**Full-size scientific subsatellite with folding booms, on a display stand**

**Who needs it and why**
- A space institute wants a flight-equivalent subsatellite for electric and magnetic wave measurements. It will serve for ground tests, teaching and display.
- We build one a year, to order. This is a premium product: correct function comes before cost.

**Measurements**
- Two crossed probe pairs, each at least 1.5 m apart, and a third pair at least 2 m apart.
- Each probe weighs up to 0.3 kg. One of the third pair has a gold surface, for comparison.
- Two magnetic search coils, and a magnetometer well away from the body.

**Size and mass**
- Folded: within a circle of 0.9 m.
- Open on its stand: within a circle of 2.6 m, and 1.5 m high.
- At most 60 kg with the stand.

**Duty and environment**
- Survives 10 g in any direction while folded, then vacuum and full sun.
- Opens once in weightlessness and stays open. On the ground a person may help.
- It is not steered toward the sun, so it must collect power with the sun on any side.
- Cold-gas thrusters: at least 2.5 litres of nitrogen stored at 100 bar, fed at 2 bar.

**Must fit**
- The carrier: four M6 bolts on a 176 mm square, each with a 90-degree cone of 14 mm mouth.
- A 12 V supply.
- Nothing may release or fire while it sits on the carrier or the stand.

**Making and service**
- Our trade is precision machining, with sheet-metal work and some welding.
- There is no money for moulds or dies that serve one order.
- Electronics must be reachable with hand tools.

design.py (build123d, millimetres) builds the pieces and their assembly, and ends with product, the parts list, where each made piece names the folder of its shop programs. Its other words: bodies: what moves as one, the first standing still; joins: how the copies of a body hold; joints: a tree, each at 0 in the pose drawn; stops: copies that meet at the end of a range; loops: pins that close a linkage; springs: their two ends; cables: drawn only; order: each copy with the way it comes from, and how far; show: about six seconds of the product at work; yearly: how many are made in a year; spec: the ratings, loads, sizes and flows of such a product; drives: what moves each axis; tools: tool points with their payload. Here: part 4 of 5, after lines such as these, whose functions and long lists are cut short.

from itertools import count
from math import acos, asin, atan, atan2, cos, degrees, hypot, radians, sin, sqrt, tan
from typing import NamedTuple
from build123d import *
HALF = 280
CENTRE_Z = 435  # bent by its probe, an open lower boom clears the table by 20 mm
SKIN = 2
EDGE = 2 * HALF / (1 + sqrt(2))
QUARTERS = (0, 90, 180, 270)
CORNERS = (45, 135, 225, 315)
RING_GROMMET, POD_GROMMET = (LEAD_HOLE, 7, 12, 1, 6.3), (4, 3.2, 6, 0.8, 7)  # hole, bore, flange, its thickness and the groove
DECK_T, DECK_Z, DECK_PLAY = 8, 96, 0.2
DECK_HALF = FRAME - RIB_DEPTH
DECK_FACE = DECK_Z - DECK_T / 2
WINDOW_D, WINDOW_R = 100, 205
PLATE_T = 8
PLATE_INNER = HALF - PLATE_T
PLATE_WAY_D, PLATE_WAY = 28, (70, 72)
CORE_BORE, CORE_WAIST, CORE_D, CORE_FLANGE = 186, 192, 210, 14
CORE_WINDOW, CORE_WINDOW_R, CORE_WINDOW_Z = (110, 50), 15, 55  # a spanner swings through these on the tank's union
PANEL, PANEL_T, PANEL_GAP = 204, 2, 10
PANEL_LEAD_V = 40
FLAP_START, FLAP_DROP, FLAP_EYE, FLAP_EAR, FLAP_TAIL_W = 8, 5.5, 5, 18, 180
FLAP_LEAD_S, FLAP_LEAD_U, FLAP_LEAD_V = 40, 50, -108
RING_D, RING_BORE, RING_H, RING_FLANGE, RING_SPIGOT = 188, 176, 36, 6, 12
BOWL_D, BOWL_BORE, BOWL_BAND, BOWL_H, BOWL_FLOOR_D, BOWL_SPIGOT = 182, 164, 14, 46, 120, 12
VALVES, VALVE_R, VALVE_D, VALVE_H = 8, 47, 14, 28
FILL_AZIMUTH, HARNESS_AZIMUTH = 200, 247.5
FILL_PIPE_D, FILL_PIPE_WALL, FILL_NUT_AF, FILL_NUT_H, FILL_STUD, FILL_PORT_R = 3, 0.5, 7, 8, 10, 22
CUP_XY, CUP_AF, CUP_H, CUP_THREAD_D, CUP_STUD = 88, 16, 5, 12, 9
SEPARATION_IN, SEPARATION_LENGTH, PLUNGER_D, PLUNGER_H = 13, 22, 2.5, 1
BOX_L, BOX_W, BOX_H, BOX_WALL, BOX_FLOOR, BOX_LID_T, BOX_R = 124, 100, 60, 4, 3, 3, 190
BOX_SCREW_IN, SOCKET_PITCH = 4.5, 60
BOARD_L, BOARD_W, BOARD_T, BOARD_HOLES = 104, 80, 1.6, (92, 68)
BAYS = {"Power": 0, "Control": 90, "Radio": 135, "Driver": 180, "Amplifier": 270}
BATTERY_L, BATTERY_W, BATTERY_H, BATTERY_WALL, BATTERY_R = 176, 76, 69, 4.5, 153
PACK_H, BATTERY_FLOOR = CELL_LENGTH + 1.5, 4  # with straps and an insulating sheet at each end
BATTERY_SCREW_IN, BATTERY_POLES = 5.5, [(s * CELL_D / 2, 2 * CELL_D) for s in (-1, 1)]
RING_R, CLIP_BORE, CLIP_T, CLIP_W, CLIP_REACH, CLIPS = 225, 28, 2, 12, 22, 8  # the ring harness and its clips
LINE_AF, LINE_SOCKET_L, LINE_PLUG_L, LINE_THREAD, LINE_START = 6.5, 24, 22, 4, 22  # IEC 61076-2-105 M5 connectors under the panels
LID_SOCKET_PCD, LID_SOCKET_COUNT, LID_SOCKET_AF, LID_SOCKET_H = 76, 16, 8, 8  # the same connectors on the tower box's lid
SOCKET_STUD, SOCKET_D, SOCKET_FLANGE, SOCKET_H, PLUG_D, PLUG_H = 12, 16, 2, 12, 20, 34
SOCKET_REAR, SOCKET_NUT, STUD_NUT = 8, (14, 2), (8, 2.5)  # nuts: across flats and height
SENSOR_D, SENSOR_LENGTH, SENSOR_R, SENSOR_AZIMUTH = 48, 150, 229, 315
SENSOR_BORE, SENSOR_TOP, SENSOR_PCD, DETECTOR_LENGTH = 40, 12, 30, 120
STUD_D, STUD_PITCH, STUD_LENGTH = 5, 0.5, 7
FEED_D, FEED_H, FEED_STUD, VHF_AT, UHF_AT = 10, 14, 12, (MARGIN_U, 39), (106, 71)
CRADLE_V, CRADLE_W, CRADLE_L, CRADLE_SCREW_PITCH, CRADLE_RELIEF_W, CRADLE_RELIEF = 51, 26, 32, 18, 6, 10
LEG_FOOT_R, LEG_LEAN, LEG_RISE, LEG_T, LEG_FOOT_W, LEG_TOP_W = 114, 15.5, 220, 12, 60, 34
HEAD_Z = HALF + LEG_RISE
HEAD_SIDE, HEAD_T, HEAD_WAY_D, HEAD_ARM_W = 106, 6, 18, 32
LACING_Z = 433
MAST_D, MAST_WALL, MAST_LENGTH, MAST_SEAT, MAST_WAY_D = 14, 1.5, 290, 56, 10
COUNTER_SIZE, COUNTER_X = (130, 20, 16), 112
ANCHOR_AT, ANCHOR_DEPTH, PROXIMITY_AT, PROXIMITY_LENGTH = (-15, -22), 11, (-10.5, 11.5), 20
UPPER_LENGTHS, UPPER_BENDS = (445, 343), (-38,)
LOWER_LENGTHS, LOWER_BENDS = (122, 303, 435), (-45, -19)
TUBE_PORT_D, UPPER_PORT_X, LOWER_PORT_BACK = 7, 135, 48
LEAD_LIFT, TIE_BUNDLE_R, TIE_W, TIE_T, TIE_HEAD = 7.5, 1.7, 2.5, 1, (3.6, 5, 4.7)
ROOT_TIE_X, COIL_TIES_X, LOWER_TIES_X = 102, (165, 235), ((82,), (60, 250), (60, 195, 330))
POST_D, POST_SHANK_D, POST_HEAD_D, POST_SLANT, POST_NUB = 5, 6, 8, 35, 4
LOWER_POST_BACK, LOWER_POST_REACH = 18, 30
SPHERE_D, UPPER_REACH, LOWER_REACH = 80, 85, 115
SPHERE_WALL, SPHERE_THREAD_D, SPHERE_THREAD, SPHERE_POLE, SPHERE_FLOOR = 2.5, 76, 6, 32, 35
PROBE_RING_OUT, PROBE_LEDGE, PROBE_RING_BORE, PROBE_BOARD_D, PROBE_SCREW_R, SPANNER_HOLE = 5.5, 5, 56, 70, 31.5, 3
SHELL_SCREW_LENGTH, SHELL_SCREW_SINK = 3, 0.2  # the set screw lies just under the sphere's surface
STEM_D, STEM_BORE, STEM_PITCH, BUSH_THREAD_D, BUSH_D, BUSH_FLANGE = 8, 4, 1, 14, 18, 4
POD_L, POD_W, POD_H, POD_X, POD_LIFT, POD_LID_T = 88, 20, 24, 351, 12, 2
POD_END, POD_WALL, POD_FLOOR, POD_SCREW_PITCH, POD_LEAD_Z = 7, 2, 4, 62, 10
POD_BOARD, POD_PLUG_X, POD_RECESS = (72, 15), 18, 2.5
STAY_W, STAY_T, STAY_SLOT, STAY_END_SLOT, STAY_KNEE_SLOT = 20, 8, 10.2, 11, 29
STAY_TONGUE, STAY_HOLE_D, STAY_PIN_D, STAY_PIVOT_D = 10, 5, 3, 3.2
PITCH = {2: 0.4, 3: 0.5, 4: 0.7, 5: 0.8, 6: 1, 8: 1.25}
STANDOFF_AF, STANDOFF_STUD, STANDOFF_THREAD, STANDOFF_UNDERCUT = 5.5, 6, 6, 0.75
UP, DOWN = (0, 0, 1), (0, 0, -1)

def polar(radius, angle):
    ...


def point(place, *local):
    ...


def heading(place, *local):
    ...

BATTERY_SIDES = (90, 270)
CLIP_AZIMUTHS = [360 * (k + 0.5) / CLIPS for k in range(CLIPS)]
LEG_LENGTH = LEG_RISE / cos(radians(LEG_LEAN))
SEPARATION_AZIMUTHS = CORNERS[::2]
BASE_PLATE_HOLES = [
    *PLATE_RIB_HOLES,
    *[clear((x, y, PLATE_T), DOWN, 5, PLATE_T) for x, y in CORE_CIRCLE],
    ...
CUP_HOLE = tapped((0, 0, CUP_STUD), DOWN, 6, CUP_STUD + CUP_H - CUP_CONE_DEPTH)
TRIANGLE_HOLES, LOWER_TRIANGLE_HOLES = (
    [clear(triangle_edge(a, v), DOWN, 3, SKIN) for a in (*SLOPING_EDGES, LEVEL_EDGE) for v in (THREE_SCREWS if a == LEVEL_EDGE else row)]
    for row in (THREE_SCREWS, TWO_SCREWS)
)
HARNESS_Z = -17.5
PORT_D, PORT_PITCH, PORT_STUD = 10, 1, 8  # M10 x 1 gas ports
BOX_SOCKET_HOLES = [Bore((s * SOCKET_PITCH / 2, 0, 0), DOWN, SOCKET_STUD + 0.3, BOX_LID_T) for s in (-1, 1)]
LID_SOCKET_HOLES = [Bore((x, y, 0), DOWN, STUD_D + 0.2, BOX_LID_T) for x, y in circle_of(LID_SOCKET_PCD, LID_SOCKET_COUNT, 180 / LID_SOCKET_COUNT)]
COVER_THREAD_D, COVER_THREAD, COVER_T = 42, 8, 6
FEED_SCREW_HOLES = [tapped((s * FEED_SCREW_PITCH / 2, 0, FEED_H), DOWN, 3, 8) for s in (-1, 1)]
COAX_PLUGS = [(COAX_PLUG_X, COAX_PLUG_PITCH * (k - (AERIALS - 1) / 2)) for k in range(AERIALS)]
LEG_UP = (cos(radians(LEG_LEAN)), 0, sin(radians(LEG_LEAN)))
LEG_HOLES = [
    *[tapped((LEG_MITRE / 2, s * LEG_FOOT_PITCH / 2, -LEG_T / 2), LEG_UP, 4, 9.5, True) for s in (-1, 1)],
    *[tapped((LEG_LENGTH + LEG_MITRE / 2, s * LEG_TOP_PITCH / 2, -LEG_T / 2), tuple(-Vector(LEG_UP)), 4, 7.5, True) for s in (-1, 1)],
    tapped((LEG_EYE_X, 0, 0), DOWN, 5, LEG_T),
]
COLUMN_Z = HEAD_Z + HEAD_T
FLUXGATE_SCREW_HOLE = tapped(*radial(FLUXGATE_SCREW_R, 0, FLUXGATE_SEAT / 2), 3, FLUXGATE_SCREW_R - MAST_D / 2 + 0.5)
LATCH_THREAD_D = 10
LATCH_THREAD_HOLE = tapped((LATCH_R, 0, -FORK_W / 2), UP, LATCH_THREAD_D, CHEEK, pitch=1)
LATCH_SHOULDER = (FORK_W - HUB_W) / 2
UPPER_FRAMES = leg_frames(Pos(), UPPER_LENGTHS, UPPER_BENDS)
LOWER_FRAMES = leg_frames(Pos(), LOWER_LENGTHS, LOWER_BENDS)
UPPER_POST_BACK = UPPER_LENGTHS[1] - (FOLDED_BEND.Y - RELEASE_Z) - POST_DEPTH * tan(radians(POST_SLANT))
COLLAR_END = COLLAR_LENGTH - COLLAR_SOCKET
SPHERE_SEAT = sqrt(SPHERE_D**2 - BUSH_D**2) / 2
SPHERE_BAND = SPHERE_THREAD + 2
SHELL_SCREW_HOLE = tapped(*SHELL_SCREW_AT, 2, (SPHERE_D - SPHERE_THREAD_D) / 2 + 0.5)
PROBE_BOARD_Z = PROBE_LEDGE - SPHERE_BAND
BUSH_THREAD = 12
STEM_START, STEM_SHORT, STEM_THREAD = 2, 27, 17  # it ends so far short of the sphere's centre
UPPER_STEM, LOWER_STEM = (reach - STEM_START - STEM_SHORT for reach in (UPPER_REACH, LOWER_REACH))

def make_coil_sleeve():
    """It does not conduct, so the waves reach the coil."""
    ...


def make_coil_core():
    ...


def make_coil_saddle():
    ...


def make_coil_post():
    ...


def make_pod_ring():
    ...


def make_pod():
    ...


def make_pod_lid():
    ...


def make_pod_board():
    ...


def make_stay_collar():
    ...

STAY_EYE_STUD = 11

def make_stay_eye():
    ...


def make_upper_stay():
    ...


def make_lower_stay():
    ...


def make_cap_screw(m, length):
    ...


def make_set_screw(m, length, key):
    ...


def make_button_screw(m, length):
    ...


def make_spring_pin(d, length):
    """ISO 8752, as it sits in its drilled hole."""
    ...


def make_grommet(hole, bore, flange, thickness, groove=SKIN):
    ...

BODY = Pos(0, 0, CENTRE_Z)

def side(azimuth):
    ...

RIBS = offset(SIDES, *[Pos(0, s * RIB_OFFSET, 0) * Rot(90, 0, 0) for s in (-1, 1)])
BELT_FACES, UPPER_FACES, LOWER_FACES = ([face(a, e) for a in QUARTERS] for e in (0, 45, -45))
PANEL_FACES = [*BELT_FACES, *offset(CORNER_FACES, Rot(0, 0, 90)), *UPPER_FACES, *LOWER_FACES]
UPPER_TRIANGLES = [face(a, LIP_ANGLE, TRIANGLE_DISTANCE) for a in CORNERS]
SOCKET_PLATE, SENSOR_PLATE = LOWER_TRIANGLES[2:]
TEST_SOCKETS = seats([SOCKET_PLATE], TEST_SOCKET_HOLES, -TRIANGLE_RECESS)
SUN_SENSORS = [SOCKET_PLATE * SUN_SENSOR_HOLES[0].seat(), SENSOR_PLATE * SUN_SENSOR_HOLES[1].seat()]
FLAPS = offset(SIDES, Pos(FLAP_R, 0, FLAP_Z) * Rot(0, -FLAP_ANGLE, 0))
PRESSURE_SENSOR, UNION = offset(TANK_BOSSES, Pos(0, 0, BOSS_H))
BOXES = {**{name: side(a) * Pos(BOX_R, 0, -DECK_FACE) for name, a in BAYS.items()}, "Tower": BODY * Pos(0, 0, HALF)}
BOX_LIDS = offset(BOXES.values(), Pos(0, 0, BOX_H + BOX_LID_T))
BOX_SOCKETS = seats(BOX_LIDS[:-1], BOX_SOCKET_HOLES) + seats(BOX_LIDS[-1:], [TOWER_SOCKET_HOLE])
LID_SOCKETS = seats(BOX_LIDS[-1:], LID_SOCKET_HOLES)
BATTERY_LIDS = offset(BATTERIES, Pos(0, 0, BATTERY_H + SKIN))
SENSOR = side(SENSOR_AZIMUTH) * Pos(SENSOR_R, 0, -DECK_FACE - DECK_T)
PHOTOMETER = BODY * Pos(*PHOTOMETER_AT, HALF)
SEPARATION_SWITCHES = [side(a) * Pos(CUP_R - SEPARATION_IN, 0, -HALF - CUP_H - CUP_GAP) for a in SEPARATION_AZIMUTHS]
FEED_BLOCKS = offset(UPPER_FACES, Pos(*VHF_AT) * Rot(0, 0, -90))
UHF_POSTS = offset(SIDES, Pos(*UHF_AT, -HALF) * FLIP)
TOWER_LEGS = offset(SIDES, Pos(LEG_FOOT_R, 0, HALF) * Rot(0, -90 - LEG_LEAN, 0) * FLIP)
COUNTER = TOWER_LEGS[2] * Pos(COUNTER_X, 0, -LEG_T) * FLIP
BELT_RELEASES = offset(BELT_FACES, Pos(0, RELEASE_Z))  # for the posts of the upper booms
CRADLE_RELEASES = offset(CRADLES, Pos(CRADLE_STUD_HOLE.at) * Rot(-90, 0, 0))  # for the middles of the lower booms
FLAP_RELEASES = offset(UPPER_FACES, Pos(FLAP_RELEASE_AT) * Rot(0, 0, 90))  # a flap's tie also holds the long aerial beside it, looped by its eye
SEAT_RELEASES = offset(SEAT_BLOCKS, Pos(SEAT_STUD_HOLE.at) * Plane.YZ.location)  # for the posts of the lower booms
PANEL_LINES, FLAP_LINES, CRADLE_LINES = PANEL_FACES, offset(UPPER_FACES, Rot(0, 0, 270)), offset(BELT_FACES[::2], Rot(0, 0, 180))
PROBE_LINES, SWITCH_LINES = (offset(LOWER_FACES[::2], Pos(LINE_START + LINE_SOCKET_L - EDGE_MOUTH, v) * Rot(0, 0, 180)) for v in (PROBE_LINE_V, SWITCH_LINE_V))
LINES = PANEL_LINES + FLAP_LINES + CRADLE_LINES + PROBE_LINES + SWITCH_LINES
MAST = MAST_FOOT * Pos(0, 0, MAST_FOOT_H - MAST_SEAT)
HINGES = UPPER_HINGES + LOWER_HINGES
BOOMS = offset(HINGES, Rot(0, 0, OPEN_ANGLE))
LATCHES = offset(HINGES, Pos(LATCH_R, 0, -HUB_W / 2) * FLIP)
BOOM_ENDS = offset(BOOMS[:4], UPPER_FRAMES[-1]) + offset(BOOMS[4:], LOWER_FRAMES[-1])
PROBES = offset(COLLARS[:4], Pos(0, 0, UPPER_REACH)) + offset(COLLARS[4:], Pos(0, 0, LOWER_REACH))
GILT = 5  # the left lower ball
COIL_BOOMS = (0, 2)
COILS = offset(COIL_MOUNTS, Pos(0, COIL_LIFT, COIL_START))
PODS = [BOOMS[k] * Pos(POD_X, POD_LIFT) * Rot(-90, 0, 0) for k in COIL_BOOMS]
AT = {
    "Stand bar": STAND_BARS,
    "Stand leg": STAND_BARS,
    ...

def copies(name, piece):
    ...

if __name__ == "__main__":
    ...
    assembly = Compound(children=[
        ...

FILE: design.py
        *copies("Shell screw", make_set_screw(2, SHELL_SCREW_LENGTH, 0.9)),  # Shell screw
        *copies("Coil saddle", make_coil_saddle()),  # Coil saddle
        *copies("Coil post", make_coil_post()),  # Coil post
        *copies("Coil sleeve", make_coil_sleeve()),  # Coil sleeve
        *copies("Coil core", make_coil_core()),  # Coil core
        *copies("Pod ring", make_pod_ring()),  # Pod ring
        *copies("Pod", make_pod()),  # Pod
        *copies("Pod grommet", make_grommet(*POD_GROMMET)),  # Pod grommet
        *copies("Pod board", make_pod_board()),  # Pod board
        *copies("Pod screw", make_cap_screw(3, 10)),  # Pod screw
        *copies("Pod lid", make_pod_lid()),  # Pod lid
        *copies("Pod lid screw", make_button_screw(3, 8)),  # Pod lid screw
        *copies("Stay collar", make_stay_collar()),  # Stay collar
        *copies("Stay eye", make_stay_eye()),  # Stay eye
        *copies("Lower stay", make_lower_stay()),  # Lower stay
        *copies("Upper stay", make_upper_stay()),  # Upper stay
        *copies("Stay dowel", make_spring_pin(STAY_PIN_D, STAY_W)),  # Stay dowel
    ])



WIRE, FINE, THIN, LEAD, TRUNK, VALVE_TRUNK = 1.2, 1.4, 2, 2.5, 4, 6
COAX_PLUG_BODY, PLUG_BODY, BOX_PLUG_BODY = 2.5, 3.8, 7.3  # a lead ends on its U.FL, PicoBlade or XH plug, this far above the board
RING_Z, LANE, CLIP_RUN = DECK_FACE - CLIP_T - CLIP_BORE / 2, 1.25, 20
GAP_R = DECK_HALF + 10
LINE_END, UNDER_PANEL = LINE_START + LINE_SOCKET_L + LINE_PLUG_L, 5.5
UPPER_BOOMS, LOWER_BOOMS = range(4), range(4, 6)
lanes = count()
slots = [count() for _ in BOX_SOCKETS]

# The sockets round the tower box's lid, by number
COIL_SOCKETS, PROBE_SOCKETS, SWITCH_SOCKETS = range(0, 16, 8), range(1, 16, 4), range(2, 16, 4)
FLUXGATE_SOCKETS, SEAT_SOCKETS, PHOTOMETER_SOCKET, COUNTER_SOCKET = (4, 12), (15, 7), 3, 11


def on(body, place, *points):
    return [(body, point(place, *p)) for p in points]


def fixed(place, *points):
    return on("frame", place, *points)


def cable(d, corners, finish="white plastic"):
    """A cable that runs straight from corner to corner and rounds each to five diameters."""
    ways = [(b - a).normalized() for (_, a), (_, b) in zip(corners, corners[1:])]
    room = [(b - a).length * (0.95 if k in (0, len(ways) - 1) else 0.48) for k, ((_, a), (_, b)) in enumerate(zip(corners, corners[1:]))]
    through = [(*corners[0], ways[0])]
    for k, (body, at) in enumerate(corners[1:-1]):
        back = min(5 * d * tan(radians(ways[k].get_angle(ways[k + 1]) / 2)), room[k], room[k + 1])
        through += [(body, at - ways[k] * back, ways[k]), (body, at + ways[k + 1] * back, ways[k + 1])] if back > 0.3 else [(body, at, ways[k])]
    through.append((*corners[-1], ways[-1]))
    return {"d": d, "finish": finish, "through": [[body, list(at), list(way)] for body, at, way in through]}


def plug_slot(box, socket):
    """The next free contact on the back of a harness plug."""
    number = 2 * list(BOXES).index(box) + socket
    k = next(slots[number])
    return point(BOX_SOCKETS[number], *polar(1.7 * sqrt(k), 137.5 * k), SOCKET_FLANGE + PLUG_H)


def azimuth_of(at):
    return degrees(atan2(at.Y, at.X))


def to_ring(corners, box, socket):
    """Leads on from the last corner, up or down to the ring harness, and through its clips to a plug."""
    k, last, slot = next(lanes), corners[-1][1], plug_slot(box, socket)
    out, up = polar(LANE * sqrt(k), 137.5 * k)
    start, sweep = azimuth_of(last), (azimuth_of(slot) - azimuth_of(last) + 180) % 360 - 180
    way, level = (1 if sweep > 0 else -1), CENTRE_Z + RING_Z - CLIP_BORE
    passed = [a for turn, a in sorted((way * (a - start) % 360, a) for a in CLIP_AZIMUTHS) if 10 < turn < abs(sweep)]
    ring = [c for a in passed for c in fixed(side(a), *[(RING_R + out, s * way * CLIP_RUN, RING_Z + up) for s in (-1, 1)])]
    rise = fixed(Pos(), (last.X, last.Y, level)) if abs(last.Z - level) > CLIP_BORE else []
    return corners + rise + ring + fixed(Pos(), (slot.X, slot.Y, level), tuple(slot))


def to_box(corners, box, socket):
    """Leads on from the last corner straight to a plug, past the ring harness."""
    last, slot, level = corners[-1][1], plug_slot(box, socket), CENTRE_Z + RING_Z - CLIP_BORE
    return corners + fixed(Pos(), (last.X, last.Y, level), (slot.X, slot.Y, level), tuple(slot))


def to_tower(corners, socket):
    """Leads on to its own plug on the tower box's lid."""
    return corners + fixed(AT["Lid plug"][socket], (0, 0, LINE_PLUG_L + 30), (0, 0, LINE_PLUG_L))


def to_gap(azimuth, up, u):
    """From behind the middle of a sloping skin to the gap between deck and belt."""
    return fixed(side(azimuth), (GAP_R, u, up * (DECK_Z + 6)))


def top_way(shift):
    """Down through the top plate's grommet and over the upper deck's window."""
    x, y, _ = Vector(PLATE_WAY) + Vector(polar(5, 72 * shift))
    return fixed(BODY, (x, y, HALF + 25), (x, y, HALF - 45), (*polar(WINDOW_R, 45 + 2 * shift), DECK_Z + 35))


def lower_window(azimuth, shift=0):
    return fixed(side(azimuth), (WINDOW_R, shift, -DECK_Z - 25))


def from_socket(line):
    """From the back of a line socket in through the skin's grommet."""
    return fixed(line, (LINE_START, 0, LINE_AF / 2), (LINE_START - 7, 0, UNDER_PANEL), (1.8, 0, UNDER_PANEL), (1.8, 0, -20))


def from_edge_socket(line, k):
    """The same from a lower boom's socket at the panel's edge."""
    behind = fixed(line, (LINE_START, 0, LINE_AF / 2), (LINE_START - 14, 0, UNDER_PANEL))
    grommet = fixed(LOWER_FACES[2 * (k - 4)], (-1.8, 0, UNDER_PANEL), (-1.8, 0, -20))
    bend = grommet[0][1] + 16 * (behind[-1][1] - grommet[0][1]).normalized()
    return behind + fixed(Pos(), tuple(bend)) + grommet


def to_plug(line):
    return fixed(line, (LINE_END + 12, 0, LINE_AF / 2), (LINE_END, 0, LINE_AF / 2))


def pair(corners, aside):
    """A plus and a minus wire that lie side by side all the way, so that their loop makes no field."""
    ways = [(b - a).normalized() for (_, a), (_, b) in zip(corners, corners[1:])]
    sides = []
    for before, after in zip(ways[:1] + ways, ways + ways[-1:]):
        along = (before + after).normalized()
        aside = (aside - along * aside.dot(along)).normalized()
        sides.append(aside * WIRE / 2)
    return [cable(WIRE, [(body, at + shift * s) for (body, at), shift in zip(corners, sides)], colour)
            for s, colour in ((1, "red plastic"), (-1, "black plastic"))]


def panel_leads():
    """A panel's lead lies in a loop that lets it be plugged in before the panel is screwed down."""
    loop = [(0, PANEL_LEAD_V), (-30, PANEL_LEAD_V), (-30, 62), (LINE_END + 12, 62)]
    panels = [fixed(f, (*loop[0], PANEL_GAP + PANEL_T), *[(*p, UNDER_PANEL) for p in loop]) + to_plug(f) for f in PANEL_LINES]
    flaps = [
        on(f"flap {k + 1}", FLAPS[k], (FLAP_LEAD_S + 1, FLAP_LEAD_U, -FLAP_DROP - PANEL_T), (FLAP_LEAD_S - 2, FLAP_LEAD_U, 1.5 - FLAP_DROP))
        + fixed(UPPER_FACES[k], (FLAP_LEAD_U, FLAP_LEAD_V - 6, 14), (FLAP_LEAD_U, FLAP_LEAD_V, UNDER_PANEL), (FLAP_LEAD_U, -LINE_END - 12, UNDER_PANEL))
        + to_plug(FLAP_LINES[k]) for k in range(4)
    ]
    gaps = [[]] * 8 + [to_gap(a, up, u) for up, u in ((1, 0), (-1, 8), (1, 4)) for a in QUARTERS]
    tails = [pair(to_ring(from_socket(f) + gap, "Power", 1), heading(f, 0, 1, 0)) for f, gap in zip(PANEL_LINES + FLAP_LINES, gaps)]
    leads = [pair(c, heading(f, 0, 1, 0)) for c, f in zip(panels, PANEL_LINES)] + [pair(c, heading(f, 0, 1, 0)) for c, f in zip(flaps, FLAPS)]
    return [wire for wires in leads + tails for wire in wires]


def round_upper_hinge(k, lane, arch):
    """The loop beside an upper hinge, and on into the tower."""
    aside = -24 - lane
    return on(f"boom {k + 1}", BOOMS[k], *arch, (34, 16, aside)) + fixed(HINGES[k], (30, -24, aside), (28, -72, aside - 12), (0, -112, aside - 12))


def twin(corners, k):
    """A coaxial signal lead and the supply lead, side by side along a boom."""
    return [[(body, at + heading(HINGES[k], 0, 0, s * FINE / 2)) for body, at in corners] for s in (-1, 1)]


def past_post(k, hand):
    """From a probe's board down its stem, and beside the post that crosses the tube."""
    body, back, aside = f"boom {k + 1}", UPPER_POST_BACK if k in UPPER_BOOMS else LOWER_POST_BACK, hand * (POST_D + FINE + 0.3) / 2
    board = (UPPER_REACH if k in UPPER_BOOMS else LOWER_REACH) + PROBE_BOARD_Z - PLUG_BODY
    return on(body, BOOM_ENDS[k], (board, 0, hand * FINE / 2), (STEM_START, 0, hand * FINE / 2), (4 - back, 0, aside), (-6 - back, 0, aside),
              (-20 - back, 0, hand * FINE / 2))


def probe_leads(k):
    body = f"boom {k + 1}"
    if k in UPPER_BOOMS:
        inside = on(body, BOOMS[k] * UPPER_FRAMES[1], (9, 0, 0)) + on(body, BOOMS[k], (UPPER_LENGTHS[0] - 9, 0, 0), (UPPER_PORT_X + 6, 0, 0),
                                                                      (UPPER_PORT_X - 9, 0, -13), (ROOT_TIE_X + 10, 0, -LEAD_LIFT),
                                                                      (ROOT_TIE_X - 10, 0, -LEAD_LIFT))
        way = to_tower(inside + round_upper_hinge(k, 0, [(62, 14, -14)]), PROBE_SOCKETS[k])
        return [cable(FINE, past_post(k, hand) + c) for hand, c in zip((-1, 1), twin(way, k))]
    lift, line = -LEAD_LIFT, PROBE_LINES[k - 4]
    port = on(body, BOOM_ENDS[k], (6 - LOWER_PORT_BACK, 0, 0), (-9 - LOWER_PORT_BACK, -14, 0), (-40 - LOWER_PORT_BACK, lift, 0))
    along = [c for n in (2, 1) for c in on(body, BOOMS[k] * LOWER_FRAMES[n], (28, lift, 0))
             + on(body, BOOMS[k] * LOWER_FRAMES[n - 1], (LOWER_LENGTHS[n - 1] - 28, lift, 0))]
    slack = fixed(HINGES[k], (28, 14, -26), (38, 50, -26), (16, 74, -26), (-14, 62, -28))  # the folded boom draws it round the latch
    loop = on(body, BOOMS[k], (70, lift, 0), (44, -14, -24)) + slack + to_plug(line)
    leads = [cable(FINE, past_post(k, hand) + c) for hand, c in zip((-1, 1), twin(port + along + loop, k))]
    return [*leads, cable(LEAD, to_ring(from_edge_socket(line, k) + to_gap(180 * (k - 4), -1, -10), "Amplifier", 0))]


def coil_leads(n, k):
    body, pod = f"boom {k + 1}", PODS[n]
    board = POD_FLOOR + BOARD_T + PLUG_BODY
    way_in = [(POD_L / 2 + 16, POD_LEAD_Z), (POD_PLUG_X + 15, POD_LEAD_Z), (POD_PLUG_X + 9.5, board + 8), (POD_PLUG_X, board + 8), (POD_PLUG_X, board)]
    coil = on(body, COILS[n], (0, 0, 0), (0, 0, -22)) + on(body, pod, *[(x, 0, z) for x, z in way_in])
    down = on(body, pod, *[(-x, 0, z) for x, z in reversed(way_in)])
    along = on(body, BOOMS[k], (COIL_TIES_X[1] + 15, LEAD_LIFT, 0), (COIL_TIES_X[0] - 15, LEAD_LIFT, 0))
    arch = round_upper_hinge(k, 4, [(115, LEAD_LIFT + 1, 0), (70, 28, -4), (46, 25, -18)])
    return [cable(FINE, c) for way in (coil, to_tower(down + along + arch, COIL_SOCKETS[n])) for c in twin(way, k)]


def switch_leads(k):
    start = fixed(AT["Hinge switch"][k], (0, 0, PROXIMITY_LENGTH))
    if k in UPPER_BOOMS:
        down = fixed(HINGES[k], (*PROXIMITY_AT, -35), (-2, -10, -33), (22, -34, -32), (22, -66, -34), (-8, -110, -36))
        return [cable(FINE, to_tower(start + down, SWITCH_SOCKETS[k]))]
    line = SWITCH_LINES[k - 4]
    return [cable(FINE, start + fixed(HINGES[k], (*PROXIMITY_AT, -46), (-12, -30, -46)) + to_plug(line)),
            cable(FINE, to_ring(from_edge_socket(line, k) + to_gap(180 * (k - 4), -1, -14), "Control", 0))]


def release_leads():
    belt = [fixed(r, (0, 0, -STUD_LENGTH), (0, 0, -14), (12, 20, -14)) for r in BELT_RELEASES]
    flaps = [stud_lead(r, STUD_LENGTH, 30) + fixed(side(a), (WINDOW_R, -12, DECK_Z + 25)) for r, a in zip(FLAP_RELEASES, CORNERS)]
    cradles = [stud_lead(r, STUD_LENGTH, CRADLE_L + 6) + fixed(line, (PANEL / 2, 0, UNDER_PANEL)) + to_plug(line)
               for r, line in zip(CRADLE_RELEASES, CRADLE_LINES)]
    on_arm, beside = COLUMN_Z + FINE, HEAD_ARM_W / 2 + 7
    arm = [(135, 0, on_arm), (88, 6, on_arm), (68, beside, on_arm + 2), (62, beside, HEAD_Z - 25), (50, 12, LACING_Z)]
    arms = [to_tower(stud_lead(r, STUD_LENGTH) + fixed(side(a - 45), *arm), socket) for r, a, socket in zip(SEAT_RELEASES, QUARTERS[::2], SEAT_SOCKETS)]
    inside = belt + flaps + [from_socket(line) for line in CRADLE_LINES]
    return [cable(FINE, c) for c in cradles + arms] + [cable(FINE, to_ring(c, "Driver", 1)) for c in inside]


def lid_lead(d, box, start, plug, height):
    """From the back of a socket in a box's lid to its plug on the board, in a loop that lets the lid lie beside the box."""
    (x, y, rear), hand, floor = start, (1 if plug[0] > 0 else -1), BOX_FLOOR + PANEL_GAP + BOARD_T
    loop = [(x, y, 42), *[(x, 32, 42)] * (y < 24), (hand * 4, 32, 40), (hand * 4, -38, 37), (plug[0], -38, 35), (*plug, 35)]
    return cable(d, fixed(box, (x, y, BOX_H + BOX_LID_T - rear), *loop, (*plug, floor + height)))


def lid_leads():
    backs, plugs = [(*b.at[:2], SOCKET_REAR) for b in BOX_SOCKET_HOLES], [b.at[:2] for b in BOX_SOCKET_HOLES]
    plain = [(name, backs[k], plugs[k]) for name in BAYS for k in range(2) if (name, k) != ("Radio", 0)]
    plain += [("Driver", backs[1], plugs[0]), ("Tower", (0, 0, SOCKET_REAR), plugs[1])]
    onward = [*SEAT_SOCKETS, PHOTOMETER_SOCKET, COUNTER_SOCKET]
    return [*[lid_lead(TRUNK, BOXES[name], start, plug, BOX_PLUG_BODY) for name, start, plug in plain],
            *[lid_lead(WIRE, BOXES["Radio"], backs[0], plug, COAX_PLUG_BODY) for plug in COAX_PLUGS],
            *[lid_lead(FINE, BOXES["Tower"], (*b.at[:2], STUD_LENGTH), plugs[0], BOX_PLUG_BODY) for k, b in enumerate(LID_SOCKET_HOLES) if k not in onward],
            *[cable(FINE, stud_lead(LID_SOCKETS[k], STUD_LENGTH, 10) + stud_lead(BOX_SOCKETS[-1], SOCKET_REAR, 9)[::-1]) for k in onward]]


def stud_lead(place, stud, back=16):
    return fixed(place, (0, 0, -stud), (0, 0, -stud - back))

def core_way(shift):
    """From the ring's bore out through the load cylinder's window."""
    z = CORE_WINDOW_Z - PLATE_INNER
    return fixed(side(225), (60, shift, z), (CORE_D / 2 + 20, shift, z))


def valve_leads():
    valves, z = AT["Thruster valve"], CENTRE_Z - HALF - RING_H - BOWL_H - VALVE_H + 6
    links = []
    for a, b in zip(valves, valves[1:]):
        step = (b.position - a.position).normalized() * (VALVE_D / 2)
        links.append(fixed(Pos(0, 0, z - a.position.Z), tuple(a.position + step), tuple(b.position - step)))
    level, hole = z - CENTRE_Z, HARNESS_Z - HALF
    trunk = fixed(side(HARNESS_AZIMUTH), (VALVE_R + VALVE_D / 2, 0, level), (VALVE_R + 34, 0, level), (RING_D / 2 + 24, 0, level + 38),
                  (RING_D / 2 + 24, 0, hole), (62, 0, hole))
    return [*[cable(LEAD, c, "orange plastic") for c in links],
            cable(VALVE_TRUNK, to_box(trunk + core_way(0) + lower_window(225, -12), "Driver", 0), "orange plastic")]


def tower_leads():
    """Fluxgate, and the cord that keeps the booms' leads inside the legs."""
    mast = [fixed(MAST, (0, s * FINE / 2, MAST_LENGTH)) + fixed(BODY, (0, s * FINE / 2, HEAD_Z - 45)) for s in (1, -1)]
    photometer = stud_lead(PHOTOMETER, PLATE_T + 2, 40) + top_way(2)[1::-1] + fixed(BODY, (52, 64, HALF + 120))
    counter = fixed(COUNTER, *[(15 - COUNTER_SIZE[0] / 2, y, COUNTER_SIZE[2] / 4) for y in (COUNTER_SIZE[1] / 2, 42)]) + fixed(BODY, (-55, -52, HALF + 120))
    x = (LACING_Z - HALF) / cos(radians(LEG_LEAN))
    half = (LEG_FOOT_W + (LEG_TOP_W - LEG_FOOT_W) * x / LEG_LENGTH) / 2 + FINE
    lacing = [c for leg in TOWER_LEGS for c in fixed(leg, (x, half, FINE), (x, -half, FINE))]
    middle = fixed(TOWER_LEGS[0], (x, 0, FINE))
    return [*[cable(FINE, to_tower(c, socket)) for c, socket in zip(mast, FLUXGATE_SOCKETS)],
            cable(THIN, to_tower(photometer, PHOTOMETER_SOCKET)), cable(THIN, to_tower(counter, COUNTER_SOCKET)),
            cable(FINE, middle + lacing[1:] + lacing[:1] + middle, "#d9cba3 fabric")]


# What each test socket reaches: serial line and reset; sensors; the boards' data lines; wave channels; belt and flap releases;
# lower booms' releases; bus branches; charger and test link. The last one is the safety socket.
TEST_ENDS = [("Control", 1), ("Control", 0), ("Control", 1), ("Control", 1), ("Driver", 1), ("Driver", 1), ("Power", 0), ("Power", 0), ("Power", 0)]


def harness():
    vhf = [stud_lead(p, STUD_LENGTH, 30) + fixed(side(a), (WINDOW_R, -25, DECK_Z + 25)) for p, a in zip(FEED_BLOCKS, CORNERS)]
    uhf = [stud_lead(p, FEED_STUD, 40) + (lower_window(a + 45, -25) if a % 180 == 0 else fixed(side(a), (200, 60, -150), (GAP_R, 60, -106)))
           for p, a in zip(UHF_POSTS, QUARTERS)]
    tests = [stud_lead(s, SOCKET_REAR, 22) + fixed(side(225), (WINDOW_R - 30, 5 * k - 20, -DECK_Z + 30)) for k, s in enumerate(TEST_SOCKETS)]
    separation = [fixed(s, (0, 0, SEPARATION_LENGTH), (0, 0, 45)) + lower_window(a, 20) for s, a in zip(SEPARATION_SWITCHES, SEPARATION_AZIMUTHS)]
    sensors = [
        *[stud_lead(s, STUD_LENGTH, 22) + fixed(side(270), (GAP_R - 30, u, -DECK_Z - 24), (GAP_R, u, -DECK_Z - 8)) for s, u in zip(SUN_SENSORS, (-70, 70))],
        fixed(PRESSURE_SENSOR, (0, 0, 24)) + fixed(BODY, (0, 0, RING_Z - 6), (0, 90, RING_Z - 6)),
        fixed(SENSOR, (0, 0, -SENSOR_TOP), (0, 0, 40)),
    ]
    pack_top = BATTERY_FLOOR + PACK_H - BATTERY_H - SKIN
    batteries = [(fixed(lid, (x, y, pack_top), (x, y, 20)) + fixed(side(a + 45), (WINDOW_R - 30 + x / 4, 0, DECK_Z + 94)), colour)
                 for lid, a in zip(BATTERY_LIDS, BATTERY_SIDES) for (x, y), colour in zip(BATTERY_POLES, ("red plastic", "black plastic"))]

    def from_plug(box, socket):
        return fixed(Pos(plug_slot(box, socket)), (0, 0, 0))

    def from_tower(shift):
        slot, way = plug_slot("Tower", 0), top_way(shift)
        return fixed(Pos(slot), (0, 0, 0), (0, 0, 24)) + fixed(Pos(way[0][1].X, way[0][1].Y, slot.Z), (0, 0, 24)) + way

    return [
        *valve_leads(),
        *[cable(TRUNK, to_ring(from_plug("Power", 0), box, 1), "red plastic") for box in list(BAYS)[1:]],
        cable(TRUNK, to_ring(from_tower(0), "Power", 0), "red plastic"),
        cable(TRUNK, to_ring(from_tower(-1), "Control", 1)),
        cable(THIN, to_ring(from_tower(1), "Control", 0)),
        cable(LEAD, to_ring(from_tower(-2), "Driver", 1)),
        *[cable(3, to_ring(from_plug("Control", 1), box, 1)) for box in list(BAYS)[2:]],
        *[cable(LEAD, to_ring(c, "Power", 1), colour) for c, colour in batteries],
        *[cable(LEAD, to_ring(c, "Radio", 0), "brown plastic") for c in vhf + uhf],
        *lid_leads(),
        *[c for k in range(len(PROBES)) for c in probe_leads(k)],
        *[c for n, k in enumerate(COIL_BOOMS) for c in coil_leads(n, k)],
        *tower_leads(),
        *[c for k in range(len(HINGES)) for c in switch_leads(k)],
        *[cable(THIN, to_ring(c, "Control", 0)) for c in sensors],
        *[cable(THIN, to_ring(c, *end), "red plastic" if end[0] == "Power" else "white plastic") for c, end in zip(tests, TEST_ENDS)],
        *[cable(THIN, to_ring(c, "Power", 0), "red plastic") for c in separation],
        *release_leads(),
        *panel_leads(),
    ]


# Pieces

ALLOY, SHEET, STAINLESS, STEEL = "aluminium 6061-T6", "aluminium 5052-H32", "stainless steel 304", "steel S355"
RED, SLATE, GREY, PALE = "#c8322a paint", "#3f5673 paint", "#74848f paint", "#eceeee paint"
GRAPHITE = "#1c1a1a paint"


def made(names, material, finish, **more):
    return {name: {"folder": name.lower().replace(" ", "_"), "material": material, "finish": finish, **more}
            for name in names.split(", ")}


def bought(names, what, **more):
    return {name: {"bought": what, "finish": "stainless steel", **more} for name in names.split(", ")}


def thread(male, d, pitch, start, end):
    return {"male": male, "d": d, "pitch": pitch, "from": [0, 0, start], "to": [0, 0, end]}


def tapping(bore):
    return {"male": False, "d": bore.d, "pitch": bore.pitch, "from": list(bore.at), "to": list(Vector(bore.at) + Vector(bore.along) * bore.depth)}


def stud(length):
    return thread(True, STUD_D, STUD_PITCH, 0, -length)


GAS_PORT = thread(True, PORT_D, PORT_PITCH, 0, -PORT_STUD)
SUN_STUD = thread(True, STUD_D, PITCH[STUD_D], 0, -STUD_LENGTH)
HALF_THREAD = thread(False, SPHERE_THREAD_D, 1, 0, SPHERE_THREAD)
INNER_THREADS = [HALF_THREAD, thread(False, BUSH_THREAD_D, 1, SPHERE_SEAT, SPHERE_POLE)]
OUTER_THREADS = [HALF_THREAD, tapping(SHELL_SCREW_HOLE)]
STEM_THREADS = [[thread(True, STEM_D, STEM_PITCH, z, z + STEM_THREAD) for z in (0, end - STEM_THREAD)] for end in (UPPER_STEM, LOWER_STEM)]
SOCKET_MOUNT, COUPLING = thread(True, SOCKET_STUD, 1, 0, -SOCKET_REAR), thread(False, SOCKET_D, 1, 0, SOCKET_H)
SOCKET_THREADS = [SOCKET_MOUNT, thread(True, SOCKET_D, 1, SOCKET_FLANGE, SOCKET_FLANGE + SOCKET_H)]
PIECES = {
    **made("Rib, Lower deck, Upper deck, Top plate, Load cylinder, Base ring, Valve bowl, Plenum lid, Battery case, Magnet holder, Tower head, "
           "Tower drum, Hinge column, Mast foot, Mast, Boom foot, Cradle, Seat block, Hub, Upper boom, Lower boom, Pod ring, Pod, Stay collar",
           ALLOY, "aluminium"),
    **made("Base plate", ALLOY, "aluminium", threads=[tapping(b) for b in BASE_PLATE_HOLES if b.d == CUP_THREAD_D]),
    **made("Separation cup", "stainless steel 303", "stainless steel", threads=[thread(True, CUP_THREAD_D, 1, 2, CUP_STUD), tapping(CUP_HOLE)]),
    **made("Belt skin, Corner skin, Upper skin, Lower skin, Triangle, Lower triangle, Socket plate, Sensor plate, Battery lid, Pod lid", SHEET, "aluminium"),
    **made("Panel plate, Flap, Box lid, Tower lid", SHEET, PALE),
    **made("Box", ALLOY, PALE),
    **made("Tower leg", ALLOY, "aluminium", threads=[tapping(LEG_HOLES[-1])]),
    **made("Stay eye", "stainless steel 303", "stainless steel", threads=[thread(True, 5, PITCH[5], -2 * PITCH[5], -STAY_EYE_STUD)]),
    **made("Upper stay, Lower stay", ALLOY, RED),
    **made("Fork", ALLOY, "aluminium", threads=[tapping(LATCH_THREAD_HOLE)]),
    **made("Latch barrel", "brass C360", "brass", threads=[thread(True, LATCH_THREAD_D, 1, LATCH_SHOULDER - 2, 0.5)]),
    **made("Hinge pin, Latch pin, Flap pin, Upper post, Lower post", "stainless steel 303", "stainless steel"),
    **made("Hinge strip", STAINLESS, "stainless steel"),
    **made("Latch spring", "stainless spring steel 301", "stainless steel"),
    **made("Boom spring, Flap spring", "stainless spring steel 301", "copper", flexible=True),
    **made("Tank half, Tank ring, Tank boss, Gas pipe, Fill pipe", STAINLESS, "stainless steel"),
    **made("Sensor housing", ALLOY, "aluminium", threads=[thread(False, COVER_THREAD_D, 1, -SENSOR_LENGTH, COVER_THREAD + 1 - SENSOR_LENGTH)]),
    **made("Sensor cover", ALLOY, RED, threads=[thread(True, COVER_THREAD_D, 1, 2, COVER_THREAD)]),
    **made("Probe collar, Lower collar", ALLOY, "aluminium", threads=[thread(False, STEM_D, STEM_PITCH, COLLAR_END, 0)]),
    **made("Probe stem", STAINLESS, "stainless steel", threads=STEM_THREADS[0]),
    **made("Lower stem", STAINLESS, "stainless steel", threads=STEM_THREADS[1]),
    **made("Probe bush", "PA6", "white plastic",
           threads=[thread(True, BUSH_THREAD_D, 1, 2, BUSH_THREAD), thread(False, STEM_D, STEM_PITCH, -BUSH_FLANGE, BUSH_THREAD)]),
    **made("Probe ring", ALLOY, "aluminium", threads=[thread(True, SPHERE_THREAD_D, 1, -SPHERE_BAND, PROBE_RING_OUT)]),
    **made("Inner half", ALLOY, GRAPHITE, threads=INNER_THREADS),
    **made("Outer half", ALLOY, GRAPHITE, threads=OUTER_THREADS),
    **made("Gilt inner half", ALLOY, "gold", threads=INNER_THREADS),
    **made("Gilt outer half", ALLOY, "gold", threads=OUTER_THREADS),
    **made("Coil saddle, Coil post", ALLOY, SLATE),
    **made("Coil sleeve", "phenolic laminate", SLATE),
    **made("VHF aerial, UHF aerial", "stainless spring steel 301", "stainless steel", flexible=True),
    **made("Command aerial", "stainless spring steel 301", "#c9c0a6 paint", flexible=True),
    **made("Power board, Control board, Radio board, Driver board, Amplifier board, Probe board, Pod board", "FR4", "green"),
    **made("Stand bar, Stand leg, Stand post", STEEL, GREY),
    **bought("Probe screw", "ISO4762 M2x6"),
    **bought("Shell screw", "hexagon socket set screw ISO 4026 M2 x 3, stainless", material=STAINLESS, grams=0.05,
             threads=[thread(True, 2, PITCH[2], 0, -SHELL_SCREW_LENGTH)]),
    **bought("Box lid screw, Battery lid screw", "ISO4762 M3x8"),
    **bought("Pod screw", "ISO4762 M3x10"),
    **bought("Fluxgate screw", "ISO4762 M3x10", material="brass", finish="brass"),
    **bought("Clip screw", "ISO4762 M4x8"),
    **bought("Plenum screw", "ISO4762 M4x10"),
    **bought("Mast screw", "ISO4762 M4x10", finish=RED),
    **bought("Holder screw, Head screw", "ISO4762 M4x12"),
    **bought("Sensor screw, Rib screw, Battery screw, Leg screw, Fork screw, Seat screw", "ISO4762 M4x16"),
    **bought("Column screw", "ISO4762 M4x20"),
    **bought("Deck screw", "ISO4762 M4x25"),
    **bought("Base ring screw, Tank screw", "ISO4762 M5x25"),
    **bought("Stand screw", "ISO4762 M6x35"),
    **bought("Board screw, Triangle screw, Aerial screw, Panel screw", "ISO7380 M3x6"),
    **bought("Pod lid screw", "ISO7380 M3x8"),
    **bought("Bowl screw, Strip screw", "ISO7380 M4x12"),
    **bought("Foot screw, Cradle screw", "ISO7380 M4x16"),
    **bought("Fork dowel, Foot dowel, Mast dowel", "slotted spring pin ISO 8752 3 x 12, stainless", material="stainless spring steel 301", grams=0.4,
             flexible=True),
    **bought("Stay dowel", "slotted spring pin ISO 8752 3 x 20, stainless", material="stainless spring steel 301", grams=0.7, flexible=True),
    **bought("Hub dowel", "slotted spring pin ISO 8752 3 x 30, stainless", material="stainless spring steel 301", grams=1, flexible=True),
    **bought("Anchor dowel", "slotted spring pin ISO 8752 4 x 40, stainless", material="stainless spring steel 301", grams=2.4, flexible=True),
    **bought("Lip nut, Lower lip nut", "CLINCH M3"),
    **bought("Sun sensor nut", "CLINCH M5"),
    **bought("Stud nut, Lid socket nut", "ISO4035 M5x0.5"),
    **bought("Socket nut", "thin panel nut M12x1, hexagon 14, 2 thick, brass", material="brass", finish="nickel", grams=1.1,
             threads=[thread(False, SOCKET_STUD, 1, 0, SOCKET_NUT[1])]),
    **bought("Root tie, Coil lead tie, Probe lead tie", "cable tie 2.5 x 100, nylon, 80 N", material="pa66", finish="white plastic", grams=0.2, flexible=True),
    **bought("Flap clip", "DIN6799 3.2"),
    **bought("Hinge clip", "DIN6799 5"),
    **bought("Latch knob", "DIN466 M3"),
    **bought("Plenum seal", "ORING 98x2", material="rubber FKM", finish="black rubber"),
    **bought("Grommet", "rubber grommet for a 12 mm hole, 12 x 8, 2 mm panel", material="rubber", finish="black rubber", grams=0.6, flexible=True),
    **bought("Small grommet", "rubber grommet for a 6 mm hole, 6 x 4, 2 mm panel", material="rubber", finish="black rubber", grams=0.2, flexible=True),
    **bought("Ring grommet", "split rubber grommet for a 10 mm hole, 10 x 7, 6 mm panel", material="rubber", finish="black rubber", grams=0.45, flexible=True),
    **bought("Plate grommet", "rubber grommet for a 28 mm hole, 28 x 24, 8 mm panel", material="rubber", finish="black rubber", grams=2.7, flexible=True),
    **bought("Harness clip", "nylon cable clamp for a 28 mm bundle, M4", material="pa66", finish="white plastic", grams=3.5),
    **bought("Pod grommet", "rubber grommet for a 4 mm hole, 4 x 3.2, 7 mm panel", material="rubber", finish="black rubber", grams=0.08, flexible=True),
    **bought("Board standoff, Panel standoff", "male-female hexagon standoff M3 x 10 + 6, 5.5 across flats, brass", material="brass", finish="nickel",
             grams=2.2,
             threads=[thread(True, 3, PITCH[3], -STANDOFF_UNDERCUT, -STANDOFF_STUD), thread(False, 3, PITCH[3], PANEL_GAP, PANEL_GAP - STANDOFF_THREAD)]),
    **bought("Box socket, Safety socket", "keyed miniature panel socket, 30 contacts, 1.5 A", material="aluminium", finish="nickel", grams=12,
             threads=SOCKET_THREADS),
    **bought("Coax socket", "keyed panel socket, 8 coaxial contacts, 50 ohm", material="aluminium", finish="nickel", grams=12, threads=SOCKET_THREADS),
    **bought("Coax plug", "keyed cable plug, 8 coaxial contacts, 50 ohm", material="aluminium", finish="nickel", grams=22, threads=[COUPLING]),
    **bought("Line socket", "keyed M5 cable socket, 4 contacts, 1 A, IEC 61076-2-105", material="brass", finish="nickel", grams=3,
             threads=[thread(False, STUD_D, STUD_PITCH, LINE_SOCKET_L, LINE_SOCKET_L - LINE_THREAD - 1)]),
    **bought("Lid socket", "keyed M5 panel socket, 4 contacts, 1 A, IEC 61076-2-105", material="brass", finish="nickel", grams=3,
             threads=[stud(STUD_LENGTH), thread(False, STUD_D, STUD_PITCH, LID_SOCKET_H, LID_SOCKET_H - LINE_THREAD - 1)]),
    **bought("Line plug, Lid plug", "keyed M5 cable plug, 4 contacts, 1 A, IEC 61076-2-105", material="brass", finish="nickel", grams=3,
             threads=[stud(LINE_THREAD)]),
    **bought("Test socket", "keyed push-pull panel socket, 12 contacts", material="aluminium", finish="nickel", grams=12, threads=[SOCKET_MOUNT]),
    **bought("Harness plug", "keyed miniature cable plug, 30 contacts, 1.5 A", material="aluminium", finish="nickel", grams=22, threads=[COUPLING]),
    **bought("Safety plug", "keyed miniature shorting plug, 30 contacts, 1.5 A", material="aluminium", finish="nickel", grams=12, threads=[COUPLING]),
    **bought("Belt cells, Upper cells", "silicon solar cell string 17 V 0.17 A with blocking diode, under cover glasses", material="glass",
             finish="#141c36 plastic", grams=45),
    **bought("Battery pack", "battery of ten nickel-cadmium cells 12 V 4 Ah with fuse and thermal cut-out", material="steel", finish="nickel", grams=1400),
    **bought("Magnet", "Alnico bar magnet 24 x 120", material="steel", finish="blackened steel", grams=400),
    **bought("Damping rod", "annealed permalloy rod 3 x 206", material="steel", finish="steel", grams=13),
    **bought("Regulator", "gas pressure regulator 100 to 2 bar with filter, fill port, relief valve and adjustable port stud", material=STAINLESS, grams=380,
             threads=[GAS_PORT]),
    **bought("Pipe union", "compression union 6 mm to M10 x 1, 160 bar, with port seal", material=STAINLESS, grams=25, threads=[GAS_PORT]),
    **bought("Pressure sensor", "pressure transducer 160 bar, 12 V, with port seal", material=STAINLESS, grams=70, threads=[GAS_PORT]),
    **bought("Thruster valve", "normally closed solenoid valve 12 V 3 W with nozzle and port seal", material=STAINLESS, grams=32,
             threads=[thread(True, 6, 1, 0, -7)]),
    **bought("Fill valve", "angled gas fill valve 160 bar for 3 mm pipe", material=STAINLESS, grams=65,
             threads=[thread(True, PORT_D, PORT_PITCH, 0, -FILL_STUD)]),
    **bought("Plasma detector", "channel electron multiplier with its supply, 12 V 0.5 W", material="aluminium", finish="aluminium", grams=300),
    **bought("Photometer", "photomultiplier module 12 V 0.4 W", material="aluminium", finish="aluminium", grams=80, threads=[stud(PLATE_T + 2)]),
    **bought("Particle counter", "Geiger counter module 12 V 0.1 W with rate output", material="aluminium", finish="dark grey paint", grams=45),
    **bought("Sun sensor", "sun sensor 5 V", material="aluminium", finish="aluminium", grams=15, threads=[SUN_STUD]),
    **bought("Gilt sun sensor", "sun sensor 5 V", material="aluminium", finish="gold", grams=15, threads=[SUN_STUD]),
    **bought("Fluxgate", "three-axis fluxgate magnetometer 12 V with analogue outputs", material="plastic", finish="white plastic", grams=90,
             threads=[tapping(FLUXGATE_SCREW_HOLE)]),
    **bought("Coil core", "potted search coil on a permalloy core, 16 x 220", material="copper", finish="#3f5673 plastic", grams=170),
    **bought("Release unit", "burn-wire release 12 V 0.9 A with steel seat", material="ceramic", finish="dark grey plastic", grams=8,
             threads=[stud(STUD_LENGTH)]),
    **bought("Feed post", "insulated aerial feed-through", material="ceramic", finish="white plastic", grams=6,
             threads=[stud(FEED_STUD), thread(False, 3, PITCH[3], FEED_H, FEED_H - 8)]),
    **bought("Feed block", "insulated aerial feed-through with locating peg and two terminals", material="ceramic", finish="white plastic", grams=10,
             threads=[stud(STUD_LENGTH), *[tapping(b) for b in FEED_SCREW_HOLES]]),
    **bought("Hinge switch", "inductive proximity sensor M5, 1 mm on all metals, 12 V", material=STAINLESS, grams=4,
             threads=[thread(True, STUD_D, STUD_PITCH, 0, PROXIMITY_LENGTH)]),
    **bought("Separation switch", "plunger switch M5, normally closed, 24 V 20 mA, 1.5 mm stroke", material=STAINLESS, grams=4,
             threads=[thread(True, STUD_D, STUD_PITCH, PLUNGER_H, SEPARATION_LENGTH)]),
}


# Bodies, joints and order

BACK, ONWARD = (-1, 0, 0), (1, 0, 0)


def copy(name, k=0):
    return f"{name}-{k + 1}"


def share(name, k, number):
    """The copies of a piece that belong to the k-th of so many like units."""
    each = len(AT[name]) // number
    return range(k * each, (k + 1) * each)


def near(name, place, reach):
    """The copies of a piece that lie within reach of a place."""
    return [k for k, at in enumerate(AT[name]) if (at.position - place.position).length < reach]


def put(name, travel=30, way=UP, only=None):
    """Brings copies in along their own axes; those that come from one side share a step."""
    steps = {}
    for k in range(len(AT[name])) if only is None else only:
        steps.setdefault(tuple(round(c, 4) for c in heading(AT[name][k], *way)), []).append(copy(name, k))
    return [{"put": names, "from": list(direction), "travel": travel} for direction, names in steps.items()]


def singly(name, travel=30, way=UP, only=None):
    return [step for k in only or range(len(AT[name])) for step in put(name, travel, way, [k])]


def group(name, way, travel, *steps):
    return [{"group": name, "steps": [step for some in steps for step in some]}, {"put": [f"@{name}"], "from": list(way), "travel": travel}]


def halves(k):
    return [("Gilt inner half", 0), ("Gilt outer half", 0)] if k == GILT else [("Inner half", k), ("Outer half", k)]


def tube_of(k):
    return ("Upper boom", k) if k in UPPER_BOOMS else ("Lower boom", k - 4)


def post_of(k):
    return ("Upper post", k) if k in UPPER_BOOMS else ("Lower post", k - 4)


def collar_of(k):
    return ("Probe collar", k) if k in UPPER_BOOMS else ("Lower collar", k - 4)


def stem_of(k):
    return ("Probe stem", k) if k in UPPER_BOOMS else ("Lower stem", k - 4)


def ties_of(k):
    if k in LOWER_BOOMS:
        return [copy("Probe lead tie", j) for j in share("Probe lead tie", k - 4, 2)]
    return [copy("Root tie", k), *[copy("Coil lead tie", j) for n, boom in enumerate(COIL_BOOMS) if boom == k for j in share("Coil lead tie", n, 2)]]


def boom_steps(k):
    (tube, t), (collar, c), (post, p), (stem, s), ((inner, i), (outer, o)) = tube_of(k), collar_of(k), post_of(k), stem_of(k), halves(k)
    steps = put(tube, only=[t])
    if k in COIL_BOOMS:
        n = COIL_BOOMS.index(k)
        steps += [*put("Coil post", 290, UP, [2 * n]), *put("Coil saddle", 290, UP, [n]), *put("Coil post", 220, UP, [2 * n + 1]),
                  *put("Coil sleeve", 170, UP, [n]), *put("Coil core", 230, UP, [n]), *singly("Pod ring", 380, DOWN, [2 * n + 1, 2 * n]),
                  *put("Pod", 10, UP, [n]), *put("Pod board", 30, UP, [n]), *put("Pod screw", 30, UP, share("Pod screw", n, 2)),
                  *put("Pod grommet", 10, UP, share("Pod grommet", n, 2)),
                  *put("Pod lid", 10, UP, [n]), *put("Pod lid screw", 15, UP, share("Pod lid screw", n, 2))]
    if k in UPPER_BOOMS:
        steps += put("Stay collar", 70, DOWN, [k])
    return [*steps, *put("Hub", 35, BACK, [k]), *put("Hub dowel", 32, UP, [k]), *put(collar, 30, UP, [c]),
            *put(post, 35, UP, [p]), *put(stem, 15, UP, [s]), *put("Probe bush", 20, UP, [k]),
            *put(inner, 45, DOWN, [i]), *put("Probe ring", 15, UP, [k]), *put("Probe board", 10, DOWN, [k]),
            *put("Probe screw", 12, UP, share("Probe screw", k, 6)), *put(outer, 15, UP, [o]),
            *put("Shell screw", 10, UP, [k]), {"put": ties_of(k), "in_place": "tied"}]


def box_steps(k):
    board = [(f"{name} board", 0) for name in BAYS] + [("Amplifier board", 1)]
    lid = put("Box lid", only=[k]) if k < len(BAYS) else put("Tower lid")
    sockets = [put(name, 15, UP, near(name, BOX_LIDS[k], SOCKET_PITCH)) for name in ("Box socket", "Coax socket", "Socket nut", "Lid socket", "Lid socket nut")]
    return [*put("Box", 70, UP, [k]), *put("Board standoff", 70, UP, share("Board standoff", k, 6)), *put(board[k][0], 60, UP, [board[k][1]]),
            *put("Board screw", 60, UP, share("Board screw", k, 6)), *group(f"box lid {k + 1}", UP, 10, lid, *sockets),
            *put("Box lid screw", 15, UP, share("Box lid screw", k, 6))]


def plug_in(name, k, bay):
    """A plug comes in through the open side of the belt, over the bay's box, and down on its socket."""
    place = AT[name][k].position
    inside, outside = (Vector(*polar(r, BAYS[bay]), place.Z) for r in (BOX_R - SOCKET_PITCH / 2, HALF + 30))
    turns = [place, outside] if (outside - place).cross(outside - inside).length < 1 else [place, inside, outside]
    return {"put": [copy(name, k)], "path": [[0, 0, 15], *[list(b - a) for a, b in zip(turns, turns[1:])]]}


def thread_in(k, *turns):
    """A harness plug is led to its socket past these places, the last one first."""
    places = [AT["Harness plug"][k].position + Vector(0, 0, 15)]
    for x, y, z in turns:
        places.append(Vector(x, y, places[-1].Z if z is None else CENTRE_Z + z))
    return {"put": [copy("Harness plug", k)], "path": [[0, 0, 15], *[list(b - a) for a, b in zip(places, places[1:])]]}


def tower_plugs(*numbers):
    """Each comes in between two legs, over the other plugs, and down on its socket."""
    return [{"put": [copy("Lid plug", k)], "path": [[0, 0, PLUG_H], [*polar(HALF / 2, CORNERS[4 * k // LID_SOCKET_COUNT]), 0]]} for k in numbers]


def lines_in(lines):
    return put("Line plug", 6, UP, [k for k, line in enumerate(LINES) if any(line is some for some in lines)])


def skin_of(k):
    return ("Belt skin", "Corner skin", "Upper skin", "Lower skin")[k // 4], k % 4


def skin_steps(k):
    """A skin gets its nuts and fittings on the bench, and its standoffs hold it on."""
    (name, n), place = skin_of(k), PANEL_FACES[k]
    fittings = {
        "Belt skin": [put("Release unit", 10, UP, [n]), put("Stud nut", 10, UP, [n])],
        "Corner skin": [put("Lip nut", 5, UP, share("Lip nut", n, 8))],
        "Upper skin": [put("Lip nut", 5, UP, share("Lip nut", 4 + n, 8)), put("Release unit", 10, UP, [6 + n]), put("Feed block", 12, UP, [n]),
                       put("Stud nut", 8, UP, [4 + n, 8 + n])],
        "Lower skin": [put("Lower lip nut", 5, UP, share("Lower lip nut", n, 4)), put("Sun sensor nut", 5) if n == 3 else []],
    }
    return [*group(f"{name.lower()} {n + 1}", heading(place, *UP), 30, put(name, only=[n]), *fittings[name], put("Grommet", 8, UP, [k])),
            *put("Panel standoff", 12, UP, share("Panel standoff", k, len(PANEL_FACES)))]


def cells_of(k):
    return ("Upper cells", k - 8) if k // 4 == 2 else ("Belt cells", k - 4 * (k > 8))


def panel_steps(k):
    cells, n = cells_of(k)
    return [*lines_in([PANEL_LINES[k]]), *group(f"panel {k + 1}", heading(PANEL_FACES[k], *UP), 20, put("Panel plate", only=[k]), put(cells, 10, UP, [n])),
            *put("Panel screw", 10, UP, share("Panel screw", k, len(PANEL_FACES)))]


def ribs(quarters):
    """Each slides into its seat in the base plate, up to the lower deck's edge."""
    numbers = [k for q in quarters for k in share("Rib", q, 4)]
    return put("Rib", 170, ONWARD, numbers) + put("Rib screw", 20, UP, [2 * k for k in numbers])


def hinge_steps(k):
    way = heading(HINGES[k], *ONWARD)
    return [*group(f"fork {k + 1}", way, 30, put("Fork", only=[k]), put("Anchor dowel", 20, UP, [k]), put("Hinge switch", 12, UP, [k])),
            *put("Fork dowel", 45, UP, share("Fork dowel", k, 6)), *put("Fork screw", 45, UP, share("Fork screw", k, 6)),
            *group(f"boom {k + 1}", way, 50, boom_steps(k)),
            *put("Boom spring", 28, UP, [k]), *put("Hinge pin", 62, UP, [k]), *put("Hinge clip", 12, BACK, [k])]


def latch_steps(k):
    return group(f"latch {k + 1}", heading(LATCHES[k], *UP), 12, put("Latch barrel", only=[k]), put("Latch spring", 25, DOWN, [k]),
                 put("Latch pin", 35, DOWN, [k]), put("Latch knob", 10, UP, [k]))


SENSOR_PLATE_SCREWS = near("Triangle screw", AT["Sensor plate"][0], EDGE / 2)
UPPER_TRIANGLE_SCREWS = list(range(len(UPPER_TRIANGLES) * len(TRIANGLE_HOLES)))
VALVE_PLUG, TOWER_PLUG = 5, 9
UNDER_HINGES = (12, 14)  # the two panels that the lower booms' hinges stand over
ORDER = [
    *put("Base plate"), *put("Separation cup", 12, DOWN), *put("Separation switch", 25, DOWN), *put("Feed post", 15), *put("Stud nut", 8, UP, range(12, 16)),
    *put("Base ring", 20, DOWN), *put("Load cylinder", 10), *put("Base ring screw"), *put("Lower deck", 10),
    *group("tank", UP, 190, put("Tank ring"), singly("Tank half", 10, DOWN), put("Tank boss", 10), put("Pressure sensor", 12), put("Pipe union", 12)),
    *put("Tank screw"),
    # Three pipe nuts are tightened in the open bowl. The fourth, on the tank's union, lies between the load cylinder's windows.
    *group("bowl", DOWN, 140, put("Valve bowl"), group("plenum lid", UP, 50, put("Plenum lid"), [{"put": [copy("Plenum seal")], "in_place": "opened"}]),
           put("Plenum screw", 50), put("Regulator", 50), put("Fill pipe", 75), put("Fill valve", 20), put("Gas pipe", 40), put("Thruster valve", 12)),
    # The valves' plug goes ahead of the bowl, out through a window of the load cylinder, and later up through the deck.
    *put("Bowl screw", 15), *put("Ring grommet", 10),
    *[step for k in range(len(BAYS)) for step in box_steps(k)],
    thread_in(VALVE_PLUG, (*polar(WINDOW_R, 225), None), (*polar(WINDOW_R, 225), CORE_WINDOW_Z - PLATE_INNER)),
    *ribs((0, 2)),
    *group("upper deck", (0, 1, 0), 600, put("Upper deck"), put("Harness clip", 10), put("Clip screw", 12), put("Battery case", 10),
           put("Battery screw", 20), put("Battery pack", 70), put("Battery lid", 10), put("Battery lid screw", 15), put("Small grommet", 10),
           put("Magnet", 10), put("Magnet holder", 130), put("Holder screw", 15)),
    *ribs((1, 3)), *put("Deck screw", 35), *put("Damping rod", 215),
    *group("tower", UP, 30, put("Top plate"), put("Plate grommet", 10), box_steps(len(BAYS)), put("Photometer", 15),
           put("Tower leg", 10, LEG_UP), put("Leg screw", 20), put("Stay eye", 15), put("Particle counter", 5)),
    *put("Rib screw", 20, UP, range(1, 2 * len(RIBS), 2)),
    *group("tower head", UP, 40, put("Tower head"), put("Hinge column", 10), put("Tower drum", 10, DOWN), put("Column screw", 50),
           put("Seat block", 10), put("Seat screw", 20), put("Release unit", 10, UP, (10, 11))),
    *put("Head screw", 15), *tower_plugs(*SEAT_SOCKETS, PHOTOMETER_SOCKET, COUNTER_SOCKET),
    *[step for k in range(4, len(PANEL_FACES)) for step in skin_steps(k)],
    *put("Sensor plate", 10), *put("Triangle screw", 10, UP, SENSOR_PLATE_SCREWS),
    *group("plasma sensor", DOWN, 160, put("Sensor housing"), put("Plasma detector", 145, DOWN), put("Sensor cover", 12, DOWN)), *put("Sensor screw", 330),
    *group("socket plate", heading(SOCKET_PLATE, *UP), 15, put("Socket plate"), put("Test socket", 12), put("Safety socket", 12),
           put("Socket nut", 10, UP, range(len(BOX_SOCKETS), len(AT["Socket nut"])))),
    *put("Lower triangle", 10), *put("Triangle screw", 10, UP, sorted(set(range(len(AT["Triangle screw"]))) - {*SENSOR_PLATE_SCREWS, *UPPER_TRIANGLE_SCREWS})),
    *put("Gilt sun sensor", 10), *put("Sun sensor", 10),
    # The harness is made on the bench, and laid in its clips through the four open sides of the belt. The tower's plug is handed up through
    # the upper deck and the top plate, beside an open triangle.
    thread_in(TOWER_PLUG, (*PLATE_WAY, None), (*PLATE_WAY, DECK_Z + 20), (*polar(WINDOW_R, 45), None), (*polar(WINDOW_R, 45), 15),
              (BOX_R - SOCKET_PITCH / 2, 0, None), (HALF + 30, 0, None)),
